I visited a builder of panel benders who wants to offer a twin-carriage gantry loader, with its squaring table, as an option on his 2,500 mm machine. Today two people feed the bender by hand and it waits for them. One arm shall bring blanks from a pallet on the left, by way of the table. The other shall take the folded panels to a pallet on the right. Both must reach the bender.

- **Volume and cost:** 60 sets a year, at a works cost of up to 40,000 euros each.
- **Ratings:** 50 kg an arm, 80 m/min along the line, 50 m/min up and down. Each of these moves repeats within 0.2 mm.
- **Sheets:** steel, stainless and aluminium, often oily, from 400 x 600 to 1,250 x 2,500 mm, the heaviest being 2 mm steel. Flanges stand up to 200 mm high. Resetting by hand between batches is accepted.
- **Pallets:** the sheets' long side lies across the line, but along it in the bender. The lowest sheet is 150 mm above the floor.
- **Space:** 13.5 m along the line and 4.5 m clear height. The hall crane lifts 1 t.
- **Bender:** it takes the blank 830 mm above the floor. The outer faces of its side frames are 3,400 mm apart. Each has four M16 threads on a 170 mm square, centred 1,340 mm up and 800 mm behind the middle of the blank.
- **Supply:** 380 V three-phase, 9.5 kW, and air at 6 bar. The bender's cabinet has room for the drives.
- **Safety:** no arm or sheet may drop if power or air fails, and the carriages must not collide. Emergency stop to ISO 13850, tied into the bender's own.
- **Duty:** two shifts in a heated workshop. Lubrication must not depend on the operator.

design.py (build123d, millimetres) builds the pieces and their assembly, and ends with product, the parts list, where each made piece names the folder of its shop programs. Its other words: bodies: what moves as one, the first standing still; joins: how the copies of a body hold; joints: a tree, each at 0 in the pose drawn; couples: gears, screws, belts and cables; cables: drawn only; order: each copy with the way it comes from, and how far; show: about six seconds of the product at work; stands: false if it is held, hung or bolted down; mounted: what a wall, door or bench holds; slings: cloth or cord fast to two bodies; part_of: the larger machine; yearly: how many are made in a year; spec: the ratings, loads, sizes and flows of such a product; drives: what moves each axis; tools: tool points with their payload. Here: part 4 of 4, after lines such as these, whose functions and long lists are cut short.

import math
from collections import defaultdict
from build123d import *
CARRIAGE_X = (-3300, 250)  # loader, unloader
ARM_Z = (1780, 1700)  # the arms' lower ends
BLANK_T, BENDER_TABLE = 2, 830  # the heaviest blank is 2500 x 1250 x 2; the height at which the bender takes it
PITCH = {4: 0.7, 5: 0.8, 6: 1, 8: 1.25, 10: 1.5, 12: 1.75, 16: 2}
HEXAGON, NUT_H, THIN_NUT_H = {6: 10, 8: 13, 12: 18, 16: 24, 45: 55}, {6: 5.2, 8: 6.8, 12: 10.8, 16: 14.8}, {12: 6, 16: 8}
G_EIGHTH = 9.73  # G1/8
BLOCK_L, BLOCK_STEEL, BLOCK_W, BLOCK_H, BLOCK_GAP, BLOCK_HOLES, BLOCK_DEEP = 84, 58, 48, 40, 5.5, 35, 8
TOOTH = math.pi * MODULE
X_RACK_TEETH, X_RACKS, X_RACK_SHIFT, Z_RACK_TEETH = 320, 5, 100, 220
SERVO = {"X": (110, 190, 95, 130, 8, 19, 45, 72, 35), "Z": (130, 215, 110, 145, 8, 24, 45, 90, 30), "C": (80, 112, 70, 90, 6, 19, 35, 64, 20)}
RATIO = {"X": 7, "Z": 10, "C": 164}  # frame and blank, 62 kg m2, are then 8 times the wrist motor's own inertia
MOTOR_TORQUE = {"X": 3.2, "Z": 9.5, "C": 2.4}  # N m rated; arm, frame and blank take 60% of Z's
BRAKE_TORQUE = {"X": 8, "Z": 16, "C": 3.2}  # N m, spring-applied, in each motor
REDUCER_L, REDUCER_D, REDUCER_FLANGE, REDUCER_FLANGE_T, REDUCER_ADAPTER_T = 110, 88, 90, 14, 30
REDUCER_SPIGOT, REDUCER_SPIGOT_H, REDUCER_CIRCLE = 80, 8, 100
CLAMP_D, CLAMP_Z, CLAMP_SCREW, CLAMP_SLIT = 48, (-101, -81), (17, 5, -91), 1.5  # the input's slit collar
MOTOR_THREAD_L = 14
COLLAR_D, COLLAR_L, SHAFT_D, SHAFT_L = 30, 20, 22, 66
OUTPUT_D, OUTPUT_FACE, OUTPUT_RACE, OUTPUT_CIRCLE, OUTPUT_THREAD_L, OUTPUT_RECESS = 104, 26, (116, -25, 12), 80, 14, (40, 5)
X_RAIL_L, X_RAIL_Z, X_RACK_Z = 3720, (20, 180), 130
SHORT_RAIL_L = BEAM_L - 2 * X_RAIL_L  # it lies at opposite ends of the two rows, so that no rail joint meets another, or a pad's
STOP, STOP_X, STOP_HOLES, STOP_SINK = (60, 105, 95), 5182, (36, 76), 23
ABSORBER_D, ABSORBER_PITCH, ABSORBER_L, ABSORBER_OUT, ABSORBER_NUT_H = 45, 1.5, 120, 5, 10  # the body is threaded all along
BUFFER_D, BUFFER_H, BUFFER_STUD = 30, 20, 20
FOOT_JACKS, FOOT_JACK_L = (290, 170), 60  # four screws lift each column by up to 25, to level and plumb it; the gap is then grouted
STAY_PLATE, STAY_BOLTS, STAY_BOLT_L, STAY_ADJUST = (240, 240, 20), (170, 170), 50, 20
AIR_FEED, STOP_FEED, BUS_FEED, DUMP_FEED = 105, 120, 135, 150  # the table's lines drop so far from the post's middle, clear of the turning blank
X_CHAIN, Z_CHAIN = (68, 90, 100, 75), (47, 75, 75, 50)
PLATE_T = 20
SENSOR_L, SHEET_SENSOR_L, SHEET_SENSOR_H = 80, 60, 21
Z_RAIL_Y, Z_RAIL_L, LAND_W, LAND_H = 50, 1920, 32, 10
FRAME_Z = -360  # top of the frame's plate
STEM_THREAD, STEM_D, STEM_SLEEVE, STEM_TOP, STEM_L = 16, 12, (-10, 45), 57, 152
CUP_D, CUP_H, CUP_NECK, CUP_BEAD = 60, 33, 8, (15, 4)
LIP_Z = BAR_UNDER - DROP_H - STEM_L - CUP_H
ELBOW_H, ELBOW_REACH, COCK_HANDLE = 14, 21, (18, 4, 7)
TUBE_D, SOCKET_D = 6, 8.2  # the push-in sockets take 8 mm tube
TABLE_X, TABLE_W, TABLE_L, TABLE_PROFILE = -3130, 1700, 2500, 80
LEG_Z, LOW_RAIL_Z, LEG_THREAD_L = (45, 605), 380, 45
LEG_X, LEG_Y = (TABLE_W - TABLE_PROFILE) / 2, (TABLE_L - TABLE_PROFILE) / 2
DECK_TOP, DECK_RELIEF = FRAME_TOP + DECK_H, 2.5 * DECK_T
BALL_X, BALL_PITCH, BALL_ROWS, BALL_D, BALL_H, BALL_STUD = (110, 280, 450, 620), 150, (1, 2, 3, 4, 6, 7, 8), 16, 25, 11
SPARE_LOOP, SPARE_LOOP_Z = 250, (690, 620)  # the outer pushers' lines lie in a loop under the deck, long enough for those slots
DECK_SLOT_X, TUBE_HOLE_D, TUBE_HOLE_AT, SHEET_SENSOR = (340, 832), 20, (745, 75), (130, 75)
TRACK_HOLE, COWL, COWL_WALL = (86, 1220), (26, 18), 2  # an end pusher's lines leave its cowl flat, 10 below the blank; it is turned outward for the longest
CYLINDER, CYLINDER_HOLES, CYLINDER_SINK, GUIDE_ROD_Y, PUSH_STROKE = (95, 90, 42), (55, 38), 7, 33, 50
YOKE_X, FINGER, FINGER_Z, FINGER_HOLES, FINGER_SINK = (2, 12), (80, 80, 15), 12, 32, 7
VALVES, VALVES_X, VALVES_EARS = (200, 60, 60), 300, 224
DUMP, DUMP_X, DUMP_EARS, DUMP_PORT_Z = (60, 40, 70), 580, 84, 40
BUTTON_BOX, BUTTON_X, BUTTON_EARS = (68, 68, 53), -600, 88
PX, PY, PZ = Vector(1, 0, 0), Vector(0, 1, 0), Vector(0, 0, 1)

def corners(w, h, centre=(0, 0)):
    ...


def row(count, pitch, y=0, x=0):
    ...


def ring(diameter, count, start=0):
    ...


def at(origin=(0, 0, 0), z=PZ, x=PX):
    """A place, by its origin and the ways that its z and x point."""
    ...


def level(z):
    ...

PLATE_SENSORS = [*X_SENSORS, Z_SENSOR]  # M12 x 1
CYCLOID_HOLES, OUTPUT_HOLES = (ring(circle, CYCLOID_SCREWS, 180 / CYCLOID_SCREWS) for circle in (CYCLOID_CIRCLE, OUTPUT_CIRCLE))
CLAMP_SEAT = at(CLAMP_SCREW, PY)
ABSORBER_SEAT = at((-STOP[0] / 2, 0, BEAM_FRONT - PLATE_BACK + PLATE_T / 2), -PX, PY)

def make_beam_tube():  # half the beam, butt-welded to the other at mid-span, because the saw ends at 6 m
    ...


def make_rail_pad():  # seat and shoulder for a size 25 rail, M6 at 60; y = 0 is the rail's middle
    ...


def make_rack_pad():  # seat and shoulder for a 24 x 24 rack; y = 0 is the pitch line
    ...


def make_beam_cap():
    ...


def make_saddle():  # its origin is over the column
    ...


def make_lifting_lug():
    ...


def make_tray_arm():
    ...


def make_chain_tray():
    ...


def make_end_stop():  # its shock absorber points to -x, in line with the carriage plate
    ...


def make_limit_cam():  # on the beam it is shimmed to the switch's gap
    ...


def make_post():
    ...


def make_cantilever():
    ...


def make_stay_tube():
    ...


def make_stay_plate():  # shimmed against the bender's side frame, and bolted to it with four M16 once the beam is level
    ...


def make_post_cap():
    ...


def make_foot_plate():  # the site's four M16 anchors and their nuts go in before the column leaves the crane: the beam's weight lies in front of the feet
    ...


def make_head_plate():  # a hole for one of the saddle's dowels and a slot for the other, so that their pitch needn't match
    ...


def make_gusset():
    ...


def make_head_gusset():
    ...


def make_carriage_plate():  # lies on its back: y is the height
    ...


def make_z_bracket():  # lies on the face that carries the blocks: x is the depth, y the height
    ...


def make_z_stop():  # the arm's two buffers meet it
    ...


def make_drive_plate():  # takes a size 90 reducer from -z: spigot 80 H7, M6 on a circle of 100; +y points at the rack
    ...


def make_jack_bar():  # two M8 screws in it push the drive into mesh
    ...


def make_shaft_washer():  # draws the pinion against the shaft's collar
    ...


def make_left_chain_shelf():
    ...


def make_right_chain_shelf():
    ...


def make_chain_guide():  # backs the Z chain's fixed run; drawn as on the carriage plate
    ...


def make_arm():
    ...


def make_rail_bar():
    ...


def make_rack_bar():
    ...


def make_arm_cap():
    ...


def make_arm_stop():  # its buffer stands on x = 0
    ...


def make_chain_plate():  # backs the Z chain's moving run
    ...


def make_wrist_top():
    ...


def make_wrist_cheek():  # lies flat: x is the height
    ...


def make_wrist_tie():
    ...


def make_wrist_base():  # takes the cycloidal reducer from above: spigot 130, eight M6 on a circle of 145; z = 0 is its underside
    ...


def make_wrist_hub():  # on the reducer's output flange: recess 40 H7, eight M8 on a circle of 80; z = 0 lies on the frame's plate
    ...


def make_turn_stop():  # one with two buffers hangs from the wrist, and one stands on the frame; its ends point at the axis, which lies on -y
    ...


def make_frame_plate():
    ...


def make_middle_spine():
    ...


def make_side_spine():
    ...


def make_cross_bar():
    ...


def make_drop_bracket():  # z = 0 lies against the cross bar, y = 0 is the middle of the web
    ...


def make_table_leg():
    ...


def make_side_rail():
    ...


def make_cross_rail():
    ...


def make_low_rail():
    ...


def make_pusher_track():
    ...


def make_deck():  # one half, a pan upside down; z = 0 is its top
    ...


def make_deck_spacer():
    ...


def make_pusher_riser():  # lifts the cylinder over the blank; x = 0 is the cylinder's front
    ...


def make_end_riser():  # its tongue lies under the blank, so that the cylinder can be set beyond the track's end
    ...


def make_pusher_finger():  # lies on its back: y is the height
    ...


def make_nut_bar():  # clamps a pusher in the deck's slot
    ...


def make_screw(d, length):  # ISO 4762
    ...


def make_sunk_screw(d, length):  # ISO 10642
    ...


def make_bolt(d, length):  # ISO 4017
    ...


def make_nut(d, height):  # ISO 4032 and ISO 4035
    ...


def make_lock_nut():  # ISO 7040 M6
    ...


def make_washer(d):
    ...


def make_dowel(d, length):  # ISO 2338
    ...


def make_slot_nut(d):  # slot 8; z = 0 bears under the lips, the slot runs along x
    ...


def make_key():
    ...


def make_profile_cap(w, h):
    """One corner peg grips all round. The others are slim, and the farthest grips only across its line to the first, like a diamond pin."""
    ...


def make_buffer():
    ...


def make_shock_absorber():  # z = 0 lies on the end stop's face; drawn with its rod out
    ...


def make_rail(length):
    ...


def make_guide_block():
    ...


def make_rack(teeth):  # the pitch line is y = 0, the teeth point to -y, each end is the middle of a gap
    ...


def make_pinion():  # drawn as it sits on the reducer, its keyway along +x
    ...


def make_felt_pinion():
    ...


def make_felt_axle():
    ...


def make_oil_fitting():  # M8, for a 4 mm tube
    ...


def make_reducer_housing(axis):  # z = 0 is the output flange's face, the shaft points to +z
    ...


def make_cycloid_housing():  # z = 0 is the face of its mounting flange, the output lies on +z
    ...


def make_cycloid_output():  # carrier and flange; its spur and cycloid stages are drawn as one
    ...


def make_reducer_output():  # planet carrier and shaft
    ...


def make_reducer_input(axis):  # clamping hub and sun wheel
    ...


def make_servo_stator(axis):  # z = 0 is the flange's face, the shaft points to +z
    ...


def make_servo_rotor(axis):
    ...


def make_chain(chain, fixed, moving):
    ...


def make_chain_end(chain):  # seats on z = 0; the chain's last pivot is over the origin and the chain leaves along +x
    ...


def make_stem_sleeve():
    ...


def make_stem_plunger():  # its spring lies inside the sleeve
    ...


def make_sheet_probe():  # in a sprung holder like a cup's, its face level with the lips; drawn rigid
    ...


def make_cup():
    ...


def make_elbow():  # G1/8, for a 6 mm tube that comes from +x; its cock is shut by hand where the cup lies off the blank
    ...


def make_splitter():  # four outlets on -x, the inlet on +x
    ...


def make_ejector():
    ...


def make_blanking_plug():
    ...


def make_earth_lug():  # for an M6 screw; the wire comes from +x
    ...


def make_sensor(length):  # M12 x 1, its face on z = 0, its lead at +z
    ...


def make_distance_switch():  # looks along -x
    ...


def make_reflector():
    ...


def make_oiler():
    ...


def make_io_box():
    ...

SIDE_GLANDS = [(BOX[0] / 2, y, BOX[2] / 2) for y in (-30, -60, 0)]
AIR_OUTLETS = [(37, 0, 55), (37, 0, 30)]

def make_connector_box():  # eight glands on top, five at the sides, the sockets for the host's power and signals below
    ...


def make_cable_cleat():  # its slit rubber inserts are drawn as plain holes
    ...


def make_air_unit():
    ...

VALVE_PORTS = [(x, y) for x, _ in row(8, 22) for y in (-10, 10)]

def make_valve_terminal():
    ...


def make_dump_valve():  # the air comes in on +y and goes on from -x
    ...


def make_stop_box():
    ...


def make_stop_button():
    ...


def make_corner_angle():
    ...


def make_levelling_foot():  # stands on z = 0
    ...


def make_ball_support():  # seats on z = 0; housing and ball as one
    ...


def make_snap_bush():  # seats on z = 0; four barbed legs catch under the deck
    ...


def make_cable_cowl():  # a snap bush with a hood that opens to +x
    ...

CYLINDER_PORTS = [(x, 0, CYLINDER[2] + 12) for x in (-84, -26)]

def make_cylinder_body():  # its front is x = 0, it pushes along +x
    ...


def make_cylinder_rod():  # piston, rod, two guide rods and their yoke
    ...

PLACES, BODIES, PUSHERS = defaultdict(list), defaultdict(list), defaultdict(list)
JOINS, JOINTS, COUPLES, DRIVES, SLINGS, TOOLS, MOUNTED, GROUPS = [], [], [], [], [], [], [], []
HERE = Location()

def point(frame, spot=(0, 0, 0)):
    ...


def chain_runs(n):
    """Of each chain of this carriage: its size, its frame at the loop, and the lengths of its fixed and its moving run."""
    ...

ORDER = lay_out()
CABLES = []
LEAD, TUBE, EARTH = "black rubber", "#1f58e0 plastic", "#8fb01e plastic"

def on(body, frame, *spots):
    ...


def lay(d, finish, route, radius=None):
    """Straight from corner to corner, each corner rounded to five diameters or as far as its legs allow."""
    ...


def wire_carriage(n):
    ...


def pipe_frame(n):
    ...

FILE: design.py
def pipe_table():
    table, valves, under = Pos(TABLE_X, 0), PLACES["Valve terminal"][0], LEG_Z[1] - 50

    def through_cowl(y, back, across, h, radius):
        """Flat into the cowl at this end of the table, down through the deck, and back over the cross rail."""
        spots = (back + 2 * radius, across, h), (back, across, h), (back, across, -3 * h - 10), (110, across, -3 * h - 10), (110, across, under - DECK_TOP)
        return on("frame", PLACES["Cable cowl"][int(y > 0)], *spots)

    def through_bush(x, y, above, outer):
        """Down through the deck, and for an outer pusher round its spare loop."""
        inward, (high, low) = x - math.copysign(SPARE_LOOP, x), SPARE_LOOP_Z
        loop = [(x, y, high), (inward, y, high), (inward, y, low), (x, y, low)] if outer else []
        return on("frame", table, (x, y, DECK_TOP + above), (x, y, DECK_TOP - 20), *loop, (x, y, under))

    for k, cylinder in enumerate(PLACES["Cylinder"]):
        x, y, _ = (table.inverse() * cylinder).position
        for j, port in enumerate(CYLINDER_PORTS):
            top = on("frame", cylinder, port, Vector(port) + PZ * (52 - 2 * j))
            if abs(x) > 1:
                hole = (math.copysign(TUBE_HOLE_AT[0], x), y + (2 * j - 1) * TUBE_HOLE_AT[1])
                way = on("frame", table, (hole[0] * 0.9, hole[1], DECK_TOP + 85)) + through_bush(*hole, 40, abs(y) > 1)
            else:
                across = 6.4 * j - 3.2
                lane = math.copysign(TRACK_HOLE[0] + across, y)
                way = on("frame", table, (lane, y * 2.4, DECK_TOP + 100), (lane, y * 4, DECK_TOP + 30)) + through_cowl(y, -3.5, across, 11.5, 19)
            spot = VALVE_PORTS[2 * k + j]
            lay(TUBE_D, TUBE, top + way + on("frame", valves, (*spot, under - valves.position.Z), (*spot, VALVES[2])), 120)
        if abs(x) > 1:
            way = through_bush(hole[0], hole[1] + 5.5, 55, abs(y) > 1)
        else:
            way = on("frame", table, (math.copysign(TRACK_HOLE[0], y), y * 4, DECK_TOP + 6)) + through_cowl(y, 2.5, 0, 6, 13)
        reeds = on("frame", cylinder, *[(-CYLINDER[0] - out, 0, CYLINDER[2] - 6) for out in (0, 40)])
        inputs = on("frame", valves, (spot[0], -100, under - valves.position.Z), (spot[0], -100, 30), (spot[0], -VALVES[1] / 2, 30))
        lay(4, TUBE, reeds + way + inputs)
    for k, sensor in enumerate(PLACES["Sheet sensor"]):
        lay(5, LEAD, on("frame", sensor, (0, 0, SHEET_SENSOR_L), (0, 0, 290)) + on("frame", valves, (-VALVES[0] / 2 - 50, 20 * k - 10, 40), (-VALVES[0] / 2, 20 * k - 10, 40)))
    box, air, stop, dump = (PLACES[piece][0] for piece in ("Connector box", "Air unit", "Stop box", "Dump valve"))
    feeds = ((8, LEAD, box, SIDE_GLANDS[0], BUS_FEED, -10, on("frame", valves, (VALVES[0] / 2 + 300, -10, 40), (VALVES[0] / 2, -10, 40))),
             (8, TUBE, air, AIR_OUTLETS[1], AIR_FEED, 10, on("frame", dump, (0, 120, DUMP_PORT_Z), (0, DUMP[1] / 2, DUMP_PORT_Z))),
             (5, LEAD, box, SIDE_GLANDS[2], DUMP_FEED, 30, on("frame", dump, (0, 160, DUMP[2] + 20), (0, 15, DUMP[2] + 20))))
    for d, finish, frame, port, drop, y, end in feeds:
        start = on("frame", frame, Vector(port) + PX * (20 if frame is box else 0), (drop, *port[1:]))
        x, back = start[1][1].X, start[1][1].Y
        lay(d, finish, start + on("frame", HERE, (x, back, 480 + y), (TABLE_X + LEG_X - 110, 300 + y, 480 + y)) + end)
    lay(8, TUBE, on("frame", dump, *[(-DUMP[0] / 2 - out, 0, DUMP_PORT_Z) for out in (0, 45)]) + on("frame", valves, (VALVES[0] / 2 + 45, 10, 40), (VALVES[0] / 2, 10, 40)))
    start, end = on("frame", stop, (0, -BUTTON_BOX[1] / 2, 26), (0, -BUTTON_BOX[1] / 2 - 60, 26)), on("frame", box, (STOP_FEED, *SIDE_GLANDS[1][1:]), Vector(SIDE_GLANDS[1]) + PX * 20)
    lay(6, LEAD, start + on("frame", HERE, (end[0][1].X, start[1][1].Y, start[1][1].Z), (end[0][1].X, end[0][1].Y, start[1][1].Z)) + end)


for carriage_number in (1, 2):
    wire_carriage(carriage_number)
    pipe_frame(carriage_number)
pipe_table()


# ---- Pieces
S235, S355, STAINLESS = "mild steel S235", "structural steel S355", "stainless steel 304"
PLATE_ALLOY, PROFILE_ALLOY, SHEET_ALLOY = "aluminium 6061-T6", "aluminium 6063-T6", "aluminium 5052-H32"
WHITE, BLACK, SILVER, BLACKENED, ZINC, OILED = "#eeeeea paint", "#17171a paint", "#e4e6e8 aluminium", "blackened steel", "zinc steel", "steel"
MADE = {
    (S355, WHITE): ["Beam tube", "Post", "Cantilever", "Stay tube"],
    (S235, WHITE): ["Rail pad", "Rack pad", "Beam cap", "Saddle", "Lifting lug", "Tray arm", "Post cap", "Foot plate", "Head plate", "Gusset", "Head gusset",
                    "Chain tray", "Left chain shelf", "Right chain shelf", "Limit cam", "Stay plate"],
    (S235, BLACK): ["Chain guide"],
    (S235, BLACKENED): ["End stop", "Z stop", "Turn stop", "Drive plate", "Jack bar"],
    (S235, OILED): ["Rail bar", "Rack bar"],
    (S235, ZINC): ["Nut bar", "Shaft washer"],
    ("steel C45", ZINC): ["Pusher finger"],
    (STAINLESS, "stainless steel"): ["Deck"],
    (PLATE_ALLOY, "#17171a aluminium"): ["Carriage plate", "Wrist base", "Pusher riser", "End riser"],
    ("aluminium 7075-T6", "#17171a aluminium"): ["Wrist hub"],
    (PLATE_ALLOY, SILVER): ["Z bracket", "Arm cap", "Arm stop", "Chain plate", "Wrist top", "Wrist cheek", "Wrist tie", "Frame plate", "Deck spacer"],
    (PROFILE_ALLOY, SILVER): ["Arm", "Middle spine", "Side spine", "Cross bar", "Table leg", "Side rail", "Cross rail", "Low rail"],
    (PROFILE_ALLOY, "#2a2a2e aluminium"): ["Pusher track"],
    (SHEET_ALLOY, SILVER): ["Drop bracket"],
}
STANDARDS = {"Screw": "ISO4762", "Sunk screw": "ISO10642", "Bolt": "ISO4017", "Nut": "ISO4032", "Lock nut": "ISO7040", "Washer": "ISO7089", "Dowel": "ISO2338"}


def threads(d, depth, on=HERE, spots=((0, 0),), pitch=None, male=False):
    return [{"male": male, "d": d, "pitch": pitch or PITCH[d], "from": point(on, (*s, 0)), "to": point(on, (*s, -depth))} for s in spots]


def bought(name, material, finish, grams, *tapped, **more):
    return {"bought": name, "material": material, "finish": finish, "grams": round(grams, 1), **({"threads": sum(tapped, [])} if tapped else {}), **more}


def drive_parts():
    parts = {}
    for axis, watts, extra, stator, rotor in (("X", 1000, "", 5600, 1400), ("Z", 3000, "", 8900, 2700), ("C", 750, ", high inertia (3 kg cm2)", 2000, 900)):
        motor = (f"AC servo motor {watts} W, {MOTOR_TORQUE[axis]} N m, 3000 rpm, {SERVO[axis][0]} frame{extra}, multi-turn absolute encoder, PTC thermal protector, "
                 f"24 V spring brake {BRAKE_TORQUE[axis]} N m")
        circle, screw = SERVO[axis][3:5]
        motor_holes = threads(screw, MOTOR_THREAD_L, at((0, 0, -REDUCER_L), -PZ), ring(circle, 4, 45))
        if axis == "C":
            gearbox = f"cycloidal reducer, size 42, {RATIO[axis]}:1, 412 N m rated, 1029 N m peak, 1 arcmin, output flange on main bearings for 1660 N m, clamping input"
            housing = bought(gearbox, "steel", BLACK, 4000, motor_holes)
            output = bought(gearbox, "steel", "steel", 3200, threads(8, OUTPUT_THREAD_L, level(OUTPUT_FACE), OUTPUT_HOLES))
        else:
            gearbox = f"planetary reducer, size 90, {RATIO[axis]}:1, 100 N m rated, 300 N m peak, 5 arcmin, keyed shaft, clamping input"
            housing = bought(gearbox, "aluminium", BLACK, 2500, threads(6, REDUCER_FLANGE_T, HERE, ring(REDUCER_CIRCLE, 4, 45)), motor_holes)
            output = bought(gearbox, "steel", "steel", 900, threads(8, 19, level(SHAFT_L)))
        parts |= {
            f"{axis} servo": bought(motor, "aluminium", BLACK, stator),
            f"{axis} servo rotor": bought(motor, "steel", "steel", rotor),
            f"{axis} reducer": housing,
            f"{axis} reducer output": output,
            f"{axis} reducer input": bought(gearbox, "steel", "steel", 400, threads(5, 14, CLAMP_SEAT * level(-CLAMP_SCREW[1] - CLAMP_SLIT / 2))),
        }
    return parts


def chain_parts():  # each chain is drawn as one piece that bends, without the tie combs that grip the leads at its ends
    parts = {}
    for axis, grams_per_mm in (("X", 3.2), ("Z", 1.6)):  # with what lies in it
        for n, hand in enumerate(("Left", "Right"), 1):
            (height, width, radius, _), _, *runs = chain_runs(n)[axis]
            name = f"cable chain {height} x {width}, R{radius}, with its two end brackets and tie combs"
            parts[f"{hand} {axis} chain"] = bought(name, "PA6-GF30", "black plastic", grams_per_mm * (sum(runs) + math.pi * radius), flexible=True)
        parts[f"{axis} chain end"] = bought(name, "steel", BLACKENED, 3 * width)
    return parts


GUIDE = "profile rail and carriage, size 25, preloaded, sealed, self-lubricating, 26.5 kN"
RACK_SET = "rack and pinion set, module 2, hardened and ground, with felt oiling pinion"
STEM = "sprung level compensator M16 x 1.5, 50 stroke, G1/8"
AIR_SLIDE = "guided air cylinder, 25 bore, 50 stroke, with throttles and reed switches"
STOP_STATION = "emergency stop station, 24 V, two break contacts"
ABSORBER = "shock absorber M45 x 1.5, 50 stroke, self-compensating, 680 J a stroke, for 200 to 370 kg, with lock nut"
BOUGHT = {
    **{name: {"bought": f"{STANDARDS[kind]} {size}"} for name in PLACES for kind, _, size in [name.rpartition(" ")] if kind in STANDARDS and size[-1].isdigit()},
    "Thin nut M12": {"bought": "ISO4035 M12x1"},
    "Thin nut M16": {"bought": "ISO4035 M16x1.5"},
    **{f"Slot nut M{d}": bought(f"T-slot nut for profile, slot 8, M{d}, drop-in with ball, steel", "mild steel", ZINC, grams, threads(d, 7.6, level(1.2)))
       for d, grams in ((5, 14.4), (6, 13.8), (8, 12.6))},
    "Key": bought("parallel key DIN6885 A 6 x 6 x 32, steel C45", "steel C45", "steel", 8.7),
    **{f"Cap {w}x{h}": bought(f"profile end cap {w} x {h}", "PA6-GF30", "black plastic", w * h / 200) for w, h in ((40, 40), (80, 40), (80, 80), (120, 80))},
    "Corner angle": bought("gusset bracket 82 x 82 x 36 for slot 8 profile", "aluminium", SILVER, 116),
    "Buffer": bought("rubber buffer 30 x 20 with M8 stud", "rubber", "black rubber", 28, threads(8, BUFFER_STUD, male=True)),
    "Shock absorber": bought(ABSORBER, "steel", BLACKENED, 1300, threads(ABSORBER_D, ABSORBER_L, level(ABSORBER_OUT), pitch=ABSORBER_PITCH, male=True)),
    "Absorber nut": bought(ABSORBER, "steel", BLACKENED, 80, threads(ABSORBER_D, ABSORBER_NUT_H, level(ABSORBER_NUT_H), pitch=ABSORBER_PITCH)),
    "X rail": bought(GUIDE, "bearing steel 100Cr6", "steel", 3.21 * X_RAIL_L),
    "Short X rail": bought(GUIDE, "bearing steel 100Cr6", "steel", 3.21 * SHORT_RAIL_L),
    "Z rail": bought(GUIDE, "bearing steel 100Cr6", "steel", 3.21 * Z_RAIL_L),
    "Guide block": bought(GUIDE, "bearing steel 100Cr6", "steel", 510, threads(6, BLOCK_DEEP, level(BLOCK_H), corners(BLOCK_HOLES, BLOCK_HOLES))),
    "X rack": bought(RACK_SET, "steel C45", BLACKENED, 4.1 * X_RACK_TEETH * TOOTH),
    "Z rack": bought(RACK_SET, "steel C45", BLACKENED, 4.1 * Z_RACK_TEETH * TOOTH),
    "Pinion": bought(RACK_SET, "case-hardening steel 16MnCr5", "steel", 680),
    "Felt pinion": bought(RACK_SET, "felt", "grey felt", 8),
    "Felt axle": bought(RACK_SET, "steel", ZINC, 45, threads(8, 12, male=True)),
    **drive_parts(),
    **chain_parts(),
    "Stem sleeve": bought(STEM, "steel", BLACKENED, 45, threads(STEM_THREAD, STEM_SLEEVE[1] - STEM_SLEEVE[0], level(STEM_SLEEVE[1]), pitch=1.5, male=True)),
    "Stem plunger": bought(STEM, "steel", "chrome", 150, threads(G_EIGHTH, 8, level(STEM_TOP), pitch=0.907)),
    "Sheet probe": bought("double-sheet probe, 24 V 3 W, one-sided, 0.2 to 4 mm steel, stainless and aluminium, in a sprung holder M16 x 1.5, 50 stroke", "steel", "chrome", 560,
                          threads(STEM_THREAD, STEM_SLEEVE[1] - STEM_SLEEVE[0], level(STEM_SLEEVE[1]), pitch=1.5, male=True)),
    "Cup": bought("ribbed vacuum cup 60 for oily sheet, NBR, at least 41 N sideways on oily sheet at 0.6 bar", "rubber NBR", "#4632c8 rubber", 25),
    "Elbow": bought("push-in elbow G1/8 for 6 mm tube, with a vacuum-tight shut-off cock", "PBT-GF30", "#1f4fd8 plastic", 20, threads(G_EIGHTH, 6, pitch=0.907, male=True)),
    "Splitter": bought("push-in manifold, one 8 mm to four 6 mm tubes", "PBT-GF30", "#1f4fd8 plastic", 45),
    "Ejector": bought("compact vacuum ejector, 45 l/min, 24 V 4 W, normally open, with blow-off valve, filter, check valve and vacuum switch", "aluminium", SILVER, 480),
    "Limit sensor": bought("inductive switch M12, 24 V PNP, 4 mm range, 80 long", "brass", "chrome", 45, threads(12, SENSOR_L - 8, level(SENSOR_L - 8), pitch=1, male=True)),
    "Sheet sensor": bought("inductive switch M12, 24 V PNP, 8 mm range on all metals, 60 long", "brass", "chrome", 35, threads(12, SHEET_SENSOR_L - 8, level(SHEET_SENSOR_L - 8), pitch=1, male=True)),
    "Distance switch": bought("laser anti-collision distance switch, 24 V 2 W, 0.2 to 12 m, two outputs", "aluminium", BLACK, 220),
    "Reflector": bought("reflector 50 x 56 for a laser distance switch, on its foot", "PC", "black plastic", 45),
    "Oiler": bought("automatic lubricator, 24 V 10 W, 250 ml, two outlets", "PA6-GF30", "black plastic", 1150),
    "IO box": bought("IP67 fieldbus I/O module, 24 V, six M12 ports with caps", "PBT-GF30", "black plastic", 320),
    "Connector box": bought("junction box IP65 with terminals, earth rail, thirteen glands and two heavy-duty sockets, 400 V 32 A", "aluminium", "light grey paint", 2200),
    "Cable cleat": bought("strain relief block with nine slit rubber inserts", "PA6-GF30", "light grey plastic", 190),
    "Earth lug": bought("crimp cable lug M6, 6 mm2, tinned", "copper", ZINC, 4),
    "Oil fitting": bought("push-in fitting M8 for 4 mm oil tube, straight", "brass", "chrome", 11, threads(8, 7, male=True)),
    "Blanking plug": bought("blanking plug for an 8 mm push-in socket", "PBT-GF30", "black plastic", 2),
    "Air unit": bought("filter regulator G1/4 with gauge, pressure switch and venting shut-off valve, 6 bar", "aluminium", "light grey paint", 550),
    "Valve terminal": bought("valve terminal, eight 5/2 solenoid valves, 24 V 8 W, four of them behind a lockable regulator plate with gauge, adjustable from 1 to 3 bar, with fieldbus node and inputs", "aluminium", SILVER, 1500),
    "Dump valve": bought("safety dump valve 3/2 G1/4, 24 V 3 W, exhausts without current, with soft start and silencer", "aluminium", SILVER, 420),
    "Stop box": bought(STOP_STATION, "PC", "yellow plastic", 150),
    "Stop button": bought(STOP_STATION, "PC", "red plastic", 40),
    "Levelling foot": bought("levelling foot 60, M12 x 55", "steel", ZINC, 260, threads(12, 55, level(80), male=True)),
    "Ball support": bought("stud ball transfer unit 16, M6, with nylon ball", "aluminium", SILVER, 13, threads(6, BALL_STUD, male=True)),
    "Snap bush": bought("snap-in cable bush (grommet) for a 20 mm hole, 17 bore, panels to 2.5 mm", "PA6", "black plastic", 1.4),
    "Cable cowl": bought("snap-in swivelling cable cowl (grommet) for a 20 mm hole, 17 bore, 18 high, panels to 2.5 mm", "PA6", "black plastic", 4),
    "Cylinder": bought(AIR_SLIDE, "aluminium", SILVER, 850),
    "Cylinder rod": bought(AIR_SLIDE, "steel", "steel", 450, threads(6, YOKE_X[1] - YOKE_X[0], at((YOKE_X[1], 0, CYLINDER[2] / 2), PX, PY), row(2, FINGER_HOLES))),
}
PIECES = BOUGHT | {name: {"folder": name.lower().replace(" ", "_"), "material": material, "finish": finish} for (material, finish), names in MADE.items() for name in names}
PIECES[f"Bolt M16x{STAY_BOLT_L}"]["hosted"] = True  # the stays' bolts go into the bender's side frames
PIECES["Carriage plate"]["threads"] = threads(12, PLATE_T, level(PLATE_T), PLATE_SENSORS, pitch=1)
PIECES["End stop"]["threads"] = threads(ABSORBER_D, STOP[0], ABSORBER_SEAT, pitch=ABSORBER_PITCH)


def copies(name, piece):
    return [place * piece for place in PLACES[name]]


if __name__ == "__main__":
    assembly = Compound(children=[
        *copies("Foot plate", make_foot_plate()),  # Foot plate
        *copies("Post", make_post()),  # Post
        *copies("Gusset", make_gusset()),  # Gusset
        *copies("Cantilever", make_cantilever()),  # Cantilever
        *copies("Head plate", make_head_plate()),  # Head plate
        *copies("Head gusset", make_head_gusset()),  # Head gusset
        *copies("Stay tube", make_stay_tube()),  # Stay tube
        *copies("Stay plate", make_stay_plate()),  # Stay plate
        *copies("Post cap", make_post_cap()),  # Post cap
        *copies("Beam tube", make_beam_tube()),  # Beam tube
        *copies("Rack pad", make_rack_pad()),  # Rack pad
        *copies("Rail pad", make_rail_pad()),  # Rail pad
        *copies("Saddle", make_saddle()),  # Saddle
        *copies("Lifting lug", make_lifting_lug()),  # Lifting lug
        *copies("Tray arm", make_tray_arm()),  # Tray arm
        *copies("Beam cap", make_beam_cap()),  # Beam cap
        *copies("Limit cam", make_limit_cam()),  # Limit cam
        *copies("Chain tray", make_chain_tray()),  # Chain tray
        *copies("Carriage plate", make_carriage_plate()),  # Carriage plate
        *copies("Drive plate", make_drive_plate()),  # Drive plate
        *copies("Shaft washer", make_shaft_washer()),  # Shaft washer
        *copies("Jack bar", make_jack_bar()),  # Jack bar
        *copies("Z bracket", make_z_bracket()),  # Z bracket
        *copies("Z stop", make_z_stop()),  # Z stop
        *copies("Arm", make_arm()),  # Arm
        *copies("Rail bar", make_rail_bar()),  # Rail bar
        *copies("Rack bar", make_rack_bar()),  # Rack bar
        *copies("Arm stop", make_arm_stop()),  # Arm stop
        *copies("Arm cap", make_arm_cap()),  # Arm cap
        *copies("Left chain shelf", make_left_chain_shelf()),  # Left chain shelf
        *copies("Chain guide", make_chain_guide()),  # Chain guide
        *copies("Wrist top", make_wrist_top()),  # Wrist top
        *copies("Wrist cheek", make_wrist_cheek()),  # Wrist cheek
        *copies("Wrist base", make_wrist_base()),  # Wrist base
        *copies("Wrist hub", make_wrist_hub()),  # Wrist hub
        *copies("Turn stop", make_turn_stop()),  # Turn stop
        *copies("Wrist tie", make_wrist_tie()),  # Wrist tie
        *copies("Frame plate", make_frame_plate()),  # Frame plate
        *copies("Side spine", make_side_spine()),  # Side spine
        *copies("Middle spine", make_middle_spine()),  # Middle spine
        *copies("Cross bar", make_cross_bar()),  # Cross bar
        *copies("Drop bracket", make_drop_bracket()),  # Drop bracket
        *copies("Chain plate", make_chain_plate()),  # Chain plate
        *copies("End stop", make_end_stop()),  # End stop
        *copies("Right chain shelf", make_right_chain_shelf()),  # Right chain shelf
        *copies("Side rail", make_side_rail()),  # Side rail
        *copies("Table leg", make_table_leg()),  # Table leg
        *copies("Cross rail", make_cross_rail()),  # Cross rail
        *copies("Low rail", make_low_rail()),  # Low rail
        *copies("Pusher track", make_pusher_track()),  # Pusher track
        *copies("End riser", make_end_riser()),  # End riser
        *copies("Pusher finger", make_pusher_finger()),  # Pusher finger
        *copies("Deck spacer", make_deck_spacer()),  # Deck spacer
        *copies("Deck", make_deck()),  # Deck
        *copies("Pusher riser", make_pusher_riser()),  # Pusher riser
        *copies("Nut bar", make_nut_bar()),  # Nut bar
        *copies("Connector box", make_connector_box()),  # Connector box
        *copies("Air unit", make_air_unit()),  # Air unit
        *copies("Cable cleat", make_cable_cleat()),  # Cable cleat
        *copies("Earth lug", make_earth_lug()),  # Earth lug
        *copies("Blanking plug", make_blanking_plug()),  # Blanking plug
        *copies("X rail", make_rail(X_RAIL_L)),  # X rail
        *copies("Short X rail", make_rail(SHORT_RAIL_L)),  # Short X rail
        *copies("X rack", make_rack(X_RACK_TEETH)),  # X rack
        *copies("Guide block", make_guide_block()),  # Guide block
        *copies("Felt axle", make_felt_axle()),  # Felt axle
        *copies("Felt pinion", make_felt_pinion()),  # Felt pinion
        *copies("Oil fitting", make_oil_fitting()),  # Oil fitting
        *copies("IO box", make_io_box()),  # IO box
        *copies("Distance switch", make_distance_switch()),  # Distance switch
        *copies("Reflector", make_reflector()),  # Reflector
        *copies("X reducer", make_reducer_housing("X")),  # X reducer
        *copies("X reducer output", make_reducer_output()),  # X reducer output
        *copies("X reducer input", make_reducer_input("X")),  # X reducer input
        *copies("Key", make_key()),  # Key
        *copies("Pinion", make_pinion()),  # Pinion
        *copies("X servo", make_servo_stator("X")),  # X servo
        *copies("X servo rotor", make_servo_rotor("X")),  # X servo rotor
        *copies("Z rail", make_rail(Z_RAIL_L)),  # Z rail
        *copies("Z rack", make_rack(Z_RACK_TEETH)),  # Z rack
        *copies("Buffer", make_buffer()),  # Buffer
        *copies("Shock absorber", make_shock_absorber()),  # Shock absorber
        *copies("Absorber nut", make_nut(ABSORBER_D, ABSORBER_NUT_H)),  # Absorber nut
        *copies("Z reducer", make_reducer_housing("Z")),  # Z reducer
        *copies("Z reducer output", make_reducer_output()),  # Z reducer output
        *copies("Z reducer input", make_reducer_input("Z")),  # Z reducer input
        *copies("Z servo", make_servo_stator("Z")),  # Z servo
        *copies("Z servo rotor", make_servo_rotor("Z")),  # Z servo rotor
        *copies("Limit sensor", make_sensor(SENSOR_L)),  # Limit sensor
        *copies("Oiler", make_oiler()),  # Oiler
        *copies("C reducer", make_cycloid_housing()),  # C reducer
        *copies("C reducer output", make_cycloid_output()),  # C reducer output
        *copies("C reducer input", make_reducer_input("C")),  # C reducer input
        *copies("C servo", make_servo_stator("C")),  # C servo
        *copies("C servo rotor", make_servo_rotor("C")),  # C servo rotor
        *copies("Cap 40x40", make_profile_cap(40, 40)),  # Cap 40x40
        *copies("Cap 80x40", make_profile_cap(80, 40)),  # Cap 80x40
        *copies("Splitter", make_splitter()),  # Splitter
        *copies("Stem sleeve", make_stem_sleeve()),  # Stem sleeve
        *copies("Stem plunger", make_stem_plunger()),  # Stem plunger
        *copies("Cup", make_cup()),  # Cup
        *copies("Sheet probe", make_sheet_probe()),  # Sheet probe

        *copies("Elbow", make_elbow()),  # Elbow
        *copies("Ejector", make_ejector()),  # Ejector
        *copies("X chain end", make_chain_end(X_CHAIN)),  # X chain end
        *copies("Left X chain", make_chain(X_CHAIN, *chain_runs(1)["X"][2:])),  # Left X chain
        *copies("Z chain end", make_chain_end(Z_CHAIN)),  # Z chain end
        *copies("Left Z chain", make_chain(Z_CHAIN, *chain_runs(1)["Z"][2:])),  # Left Z chain
        *copies("Right X chain", make_chain(X_CHAIN, *chain_runs(2)["X"][2:])),  # Right X chain
        *copies("Right Z chain", make_chain(Z_CHAIN, *chain_runs(2)["Z"][2:])),  # Right Z chain
        *copies("Levelling foot", make_levelling_foot()),  # Levelling foot
        *copies("Corner angle", make_corner_angle()),  # Corner angle
        *copies("Cap 80x80", make_profile_cap(80, 80)),  # Cap 80x80
        *copies("Valve terminal", make_valve_terminal()),  # Valve terminal
        *copies("Dump valve", make_dump_valve()),  # Dump valve
        *copies("Stop box", make_stop_box()),  # Stop box
        *copies("Stop button", make_stop_button()),  # Stop button
        *copies("Cap 120x80", make_profile_cap(120, 80)),  # Cap 120x80
        *copies("Cylinder", make_cylinder_body()),  # Cylinder
        *copies("Cylinder rod", make_cylinder_rod()),  # Cylinder rod
        *copies("Snap bush", make_snap_bush()),  # Snap bush
        *copies("Cable cowl", make_cable_cowl()),  # Cable cowl
        *copies("Ball support", make_ball_support()),  # Ball support
        *copies("Sheet sensor", make_sensor(SHEET_SENSOR_L)),  # Sheet sensor
        *copies("Bolt M8x40", make_bolt(8, 40)),  # Bolt M8x40
        *copies("Bolt M16x45", make_bolt(16, 45)),  # Bolt M16x45
        *copies("Bolt M16x50", make_bolt(16, STAY_BOLT_L)),  # Bolt M16x50
        *copies("Bolt M16x60", make_bolt(16, FOOT_JACK_L)),  # Bolt M16x60
        *copies("Dowel 8x24", make_dowel(8, 24)),  # Dowel 8x24
        *copies("Dowel 12x32", make_dowel(12, 32)),  # Dowel 12x32
        *copies("Lock nut M6", make_lock_nut()),  # Lock nut M6
        *copies("Nut M8", make_nut(8, NUT_H[8])),  # Nut M8
        *copies("Nut M12", make_nut(12, NUT_H[12])),  # Nut M12
        *copies("Nut M16", make_nut(16, NUT_H[16])),  # Nut M16
        *copies("Screw M5x12", make_screw(5, 12)),  # Screw M5x12
        *copies("Screw M5x16", make_screw(5, 16)),  # Screw M5x16
        *copies("Screw M5x30", make_screw(5, 30)),  # Screw M5x30
        *copies("Screw M6x10", make_screw(6, 10)),  # Screw M6x10
        *copies("Screw M6x12", make_screw(6, 12)),  # Screw M6x12
        *copies("Screw M6x14", make_screw(6, 14)),  # Screw M6x14
        *copies("Screw M6x16", make_screw(6, 16)),  # Screw M6x16
        *copies("Screw M6x20", make_screw(6, 20)),  # Screw M6x20
        *copies("Screw M6x25", make_screw(6, 25)),  # Screw M6x25
        *copies("Screw M6x30", make_screw(6, 30)),  # Screw M6x30
        *copies("Screw M6x45", make_screw(6, 45)),  # Screw M6x45
        *copies("Screw M8x16", make_screw(8, 16)),  # Screw M8x16
        *copies("Screw M8x18", make_screw(8, 18)),  # Screw M8x18
        *copies("Screw M8x20", make_screw(8, 20)),  # Screw M8x20
        *copies("Screw M8x25", make_screw(8, 25)),  # Screw M8x25
        *copies("Screw M8x30", make_screw(8, 30)),  # Screw M8x30
        *copies("Screw M8x35", make_screw(8, 35)),  # Screw M8x35
        *copies("Screw M8x40", make_screw(8, 40)),  # Screw M8x40
        *copies("Screw M8x80", make_screw(8, 80)),  # Screw M8x80
        *copies("Screw M8x90", make_screw(8, 90)),  # Screw M8x90
        *copies("Screw M10x25", make_screw(10, 25)),  # Screw M10x25
        *copies("Screw M10x35", make_screw(10, 35)),  # Screw M10x35
        *copies("Screw M10x40", make_screw(10, 40)),  # Screw M10x40
        *copies("Screw M12x45", make_screw(12, 45)),  # Screw M12x45
        *copies("Slot nut M5", make_slot_nut(5)),  # Slot nut M5
        *copies("Slot nut M6", make_slot_nut(6)),  # Slot nut M6
        *copies("Slot nut M8", make_slot_nut(8)),  # Slot nut M8
        *copies("Sunk screw M6x12", make_sunk_screw(6, 12)),  # Sunk screw M6x12
        *copies("Sunk screw M6x16", make_sunk_screw(6, 16)),  # Sunk screw M6x16
        *copies("Sunk screw M6x20", make_sunk_screw(6, 20)),  # Sunk screw M6x20
        *copies("Sunk screw M8x20", make_sunk_screw(8, 20)),  # Sunk screw M8x20
        *copies("Sunk screw M10x25", make_sunk_screw(10, 25)),  # Sunk screw M10x25
        *copies("Sunk screw M10x30", make_sunk_screw(10, 30)),  # Sunk screw M10x30
        *copies("Thin nut M12", make_nut(12, THIN_NUT_H[12])),  # Thin nut M12
        *copies("Thin nut M16", make_nut(16, THIN_NUT_H[16])),  # Thin nut M16
        *copies("Washer M8", make_washer(8)),  # Washer M8
        *copies("Washer M16", make_washer(16)),  # Washer M16
    ])


def onto(n, table):
    """The Z move that sets this arm's cups on a blank which lies at that height."""
    return table + BLANK_T - ARM_Z[n - 1] - FRAME_Z - LIP_Z


def push(group):
    return dict.fromkeys(PUSHERS[group], PUSH_STROKE)


product = {
    "name": "Twin-carriage gantry loader for a panel bender",
    "yearly": 60,
    "part_of": "panel bender",
    "pieces": PIECES,
    "bodies": dict(BODIES),
    "joins": JOINS,
    "joints": JOINTS,
    "couples": COUPLES,
    "drives": DRIVES,
    "tools": TOOLS,
    "slings": SLINGS,
    # Rails, all from the bender's cabinet, which holds the six servo drives, their braking resistors, the brake relays and the safety relay:
    #   380 V three-phase and earth, 9.5 kW, through the drives to a 32 A socket under each connector box: 15 A rated, 34 A peak a column;
    #   24 V DC, 10 A (7 A drawn), with the fieldbus, through the same boxes; air at 6 bar to the air unit on each column.
    #   The cabinet has a 25 A breaker ahead of the drives, and a 4 A fuse in each 24 V branch; each drive limits its motor's current,
    #   and reads the winding's thermistor through the encoder lead.
    # Earth: 6 mm2 from each box's rail to its post, on to the beam, and through the X chain to the carriage; each servo, and with
    #   the wrist's the arm, has the earth core of its lead. The table and the frames carry only 24 V.
    # Each carriage, from its connector box through the X chain; each power lead has a pair for the brake, from that brake's relay:
    #   X servo, 1 kW drive, 3.5 A, 10.5 A peak, brake 0.8 A: 11 mm lead, 4 x 1.5 mm2; its encoder to that drive: 7 mm lead
    #   Z servo, 3 kW drive, 9 A, 18 A peak, brake 1 A: 12 mm lead, 4 x 1.5 mm2; encoder: 7 mm lead
    #   C servo, 750 W drive, 2.7 A, 5.4 A peak, brake 0.4 A: 9 mm lead, 4 x 0.75 mm2; encoder: 7 mm lead; both go on through the Z chain
    #   IO box: 8 mm lead for 24 V and the bus. Its ports: X and Z limit switches, oiler and the loader's distance switch, 5 mm leads; valves
    #     and vacuum switches of both ejectors, an 8 mm lead through the Z chain and round the wrist, beside their 8 mm air hose;
    #     on the loader it goes on to the sheet probe, a 5 mm lead
    # Each column: the air unit's pressure switch, a 5 mm lead to the connector box, and through its signal socket to an input in the cabinet.
    # Table, from the left column: dump valve, a 5 mm lead from the safety relay and an 8 mm air tube, which goes on to the valve terminal;
    #   terminal, an 8 mm lead for 24 V and the bus; it takes both sheet sensors, 5 mm leads, and each pusher's reed switches,
    #   a 4 mm lead, and works each pusher through two 6 mm tubes.
    # Stop button: two channels in a 6 mm lead to the safety relay, in series with the bender's own buttons and the gate of its fence.
    #   Stop category 1: the relay at once cuts the table's valves and dump valve, which vents all pushers, and has the drives brake at
    #   peak torque (X in 130 mm, Z in 40 mm, C in 10 degrees); after 0.4 s it takes their torque off and closes all six brakes.
    #   If the mains fail, the spring brakes alone stop X in 190 mm, Z in 105 mm and C in 13 degrees. The ejectors go on sucking in both cases.
    # Limits: the absolute encoders slow each axis before its ends. A switch 10 mm beyond each end of X and Z stops the drives as the button
    #   does, short of the buffers and shock absorbers, and so does the distance switch if the arms come within 3350 of each other
    #   (the frames meet at up to 2900). The controller keeps the unloader 250 right of the bender's middle while the loader is over the table.
    # Vacuum: cups off the blank are shut tight by their cocks, so the vacuum switches see a missed or lost blank, and the ejectors' check
    #   valves hold it while the arm sets it down if the air unit's pressure switch drops out. The probe finds the top of the stack and tells
    #   one blank from two; the loader peels each blank up with its outer zone first, and lays a double back to try again.
    "cables": CABLES,
    "order": ORDER,
    "show": [
        {"move": {"c1": 90, "z2": onto(2, BENDER_TABLE), **push("datum")}, "seconds": 1.4},
        {"move": {"x1": TABLE_X - CARRIAGE_X[0], "z2": 230, **push("end")}, "seconds": 0.5},
        {"move": {"z1": onto(1, DECK_TOP + BALL_H), "x2": 600, **push("side")}, "seconds": 0.7},
        {"move": {"x2": 800, **{rod: 0 for rods in PUSHERS.values() for rod in rods}}, "seconds": 0.4},
        {"move": {"z1": 150, "x2": 1400}, "seconds": 0.7},
        {"move": {"x1": 0, "x2": 1600}, "seconds": 0.4},
        {"move": {"c1": 0, "x2": 3150}, "seconds": 1.4},
        {"move": {"x1": -CARRIAGE_X[0], "x2": 3600, "c2": -90}, "seconds": 2.7},
        {"move": {"z1": onto(1, BENDER_TABLE), "z2": -450}, "seconds": 1},
    ],
    "stands": False,
    "mounted": MOUNTED,
    "spec": {
        "grams": 1500000,
        "volts": 380,
        "watts": 9500,
        # Suction, 0.6 bar under the room's pressure, from a cup up its stem; all forty are alike.
        "flows": [{"of": "air", "bar": 0.6, "in": point(PLACES["Cup"][0], (0, 0, 8 - CUP_H)), "out": point(PLACES["Elbow"][0], (ELBOW_REACH - 3, 0, ELBOW_H)), "bore": 4}],
    },
}
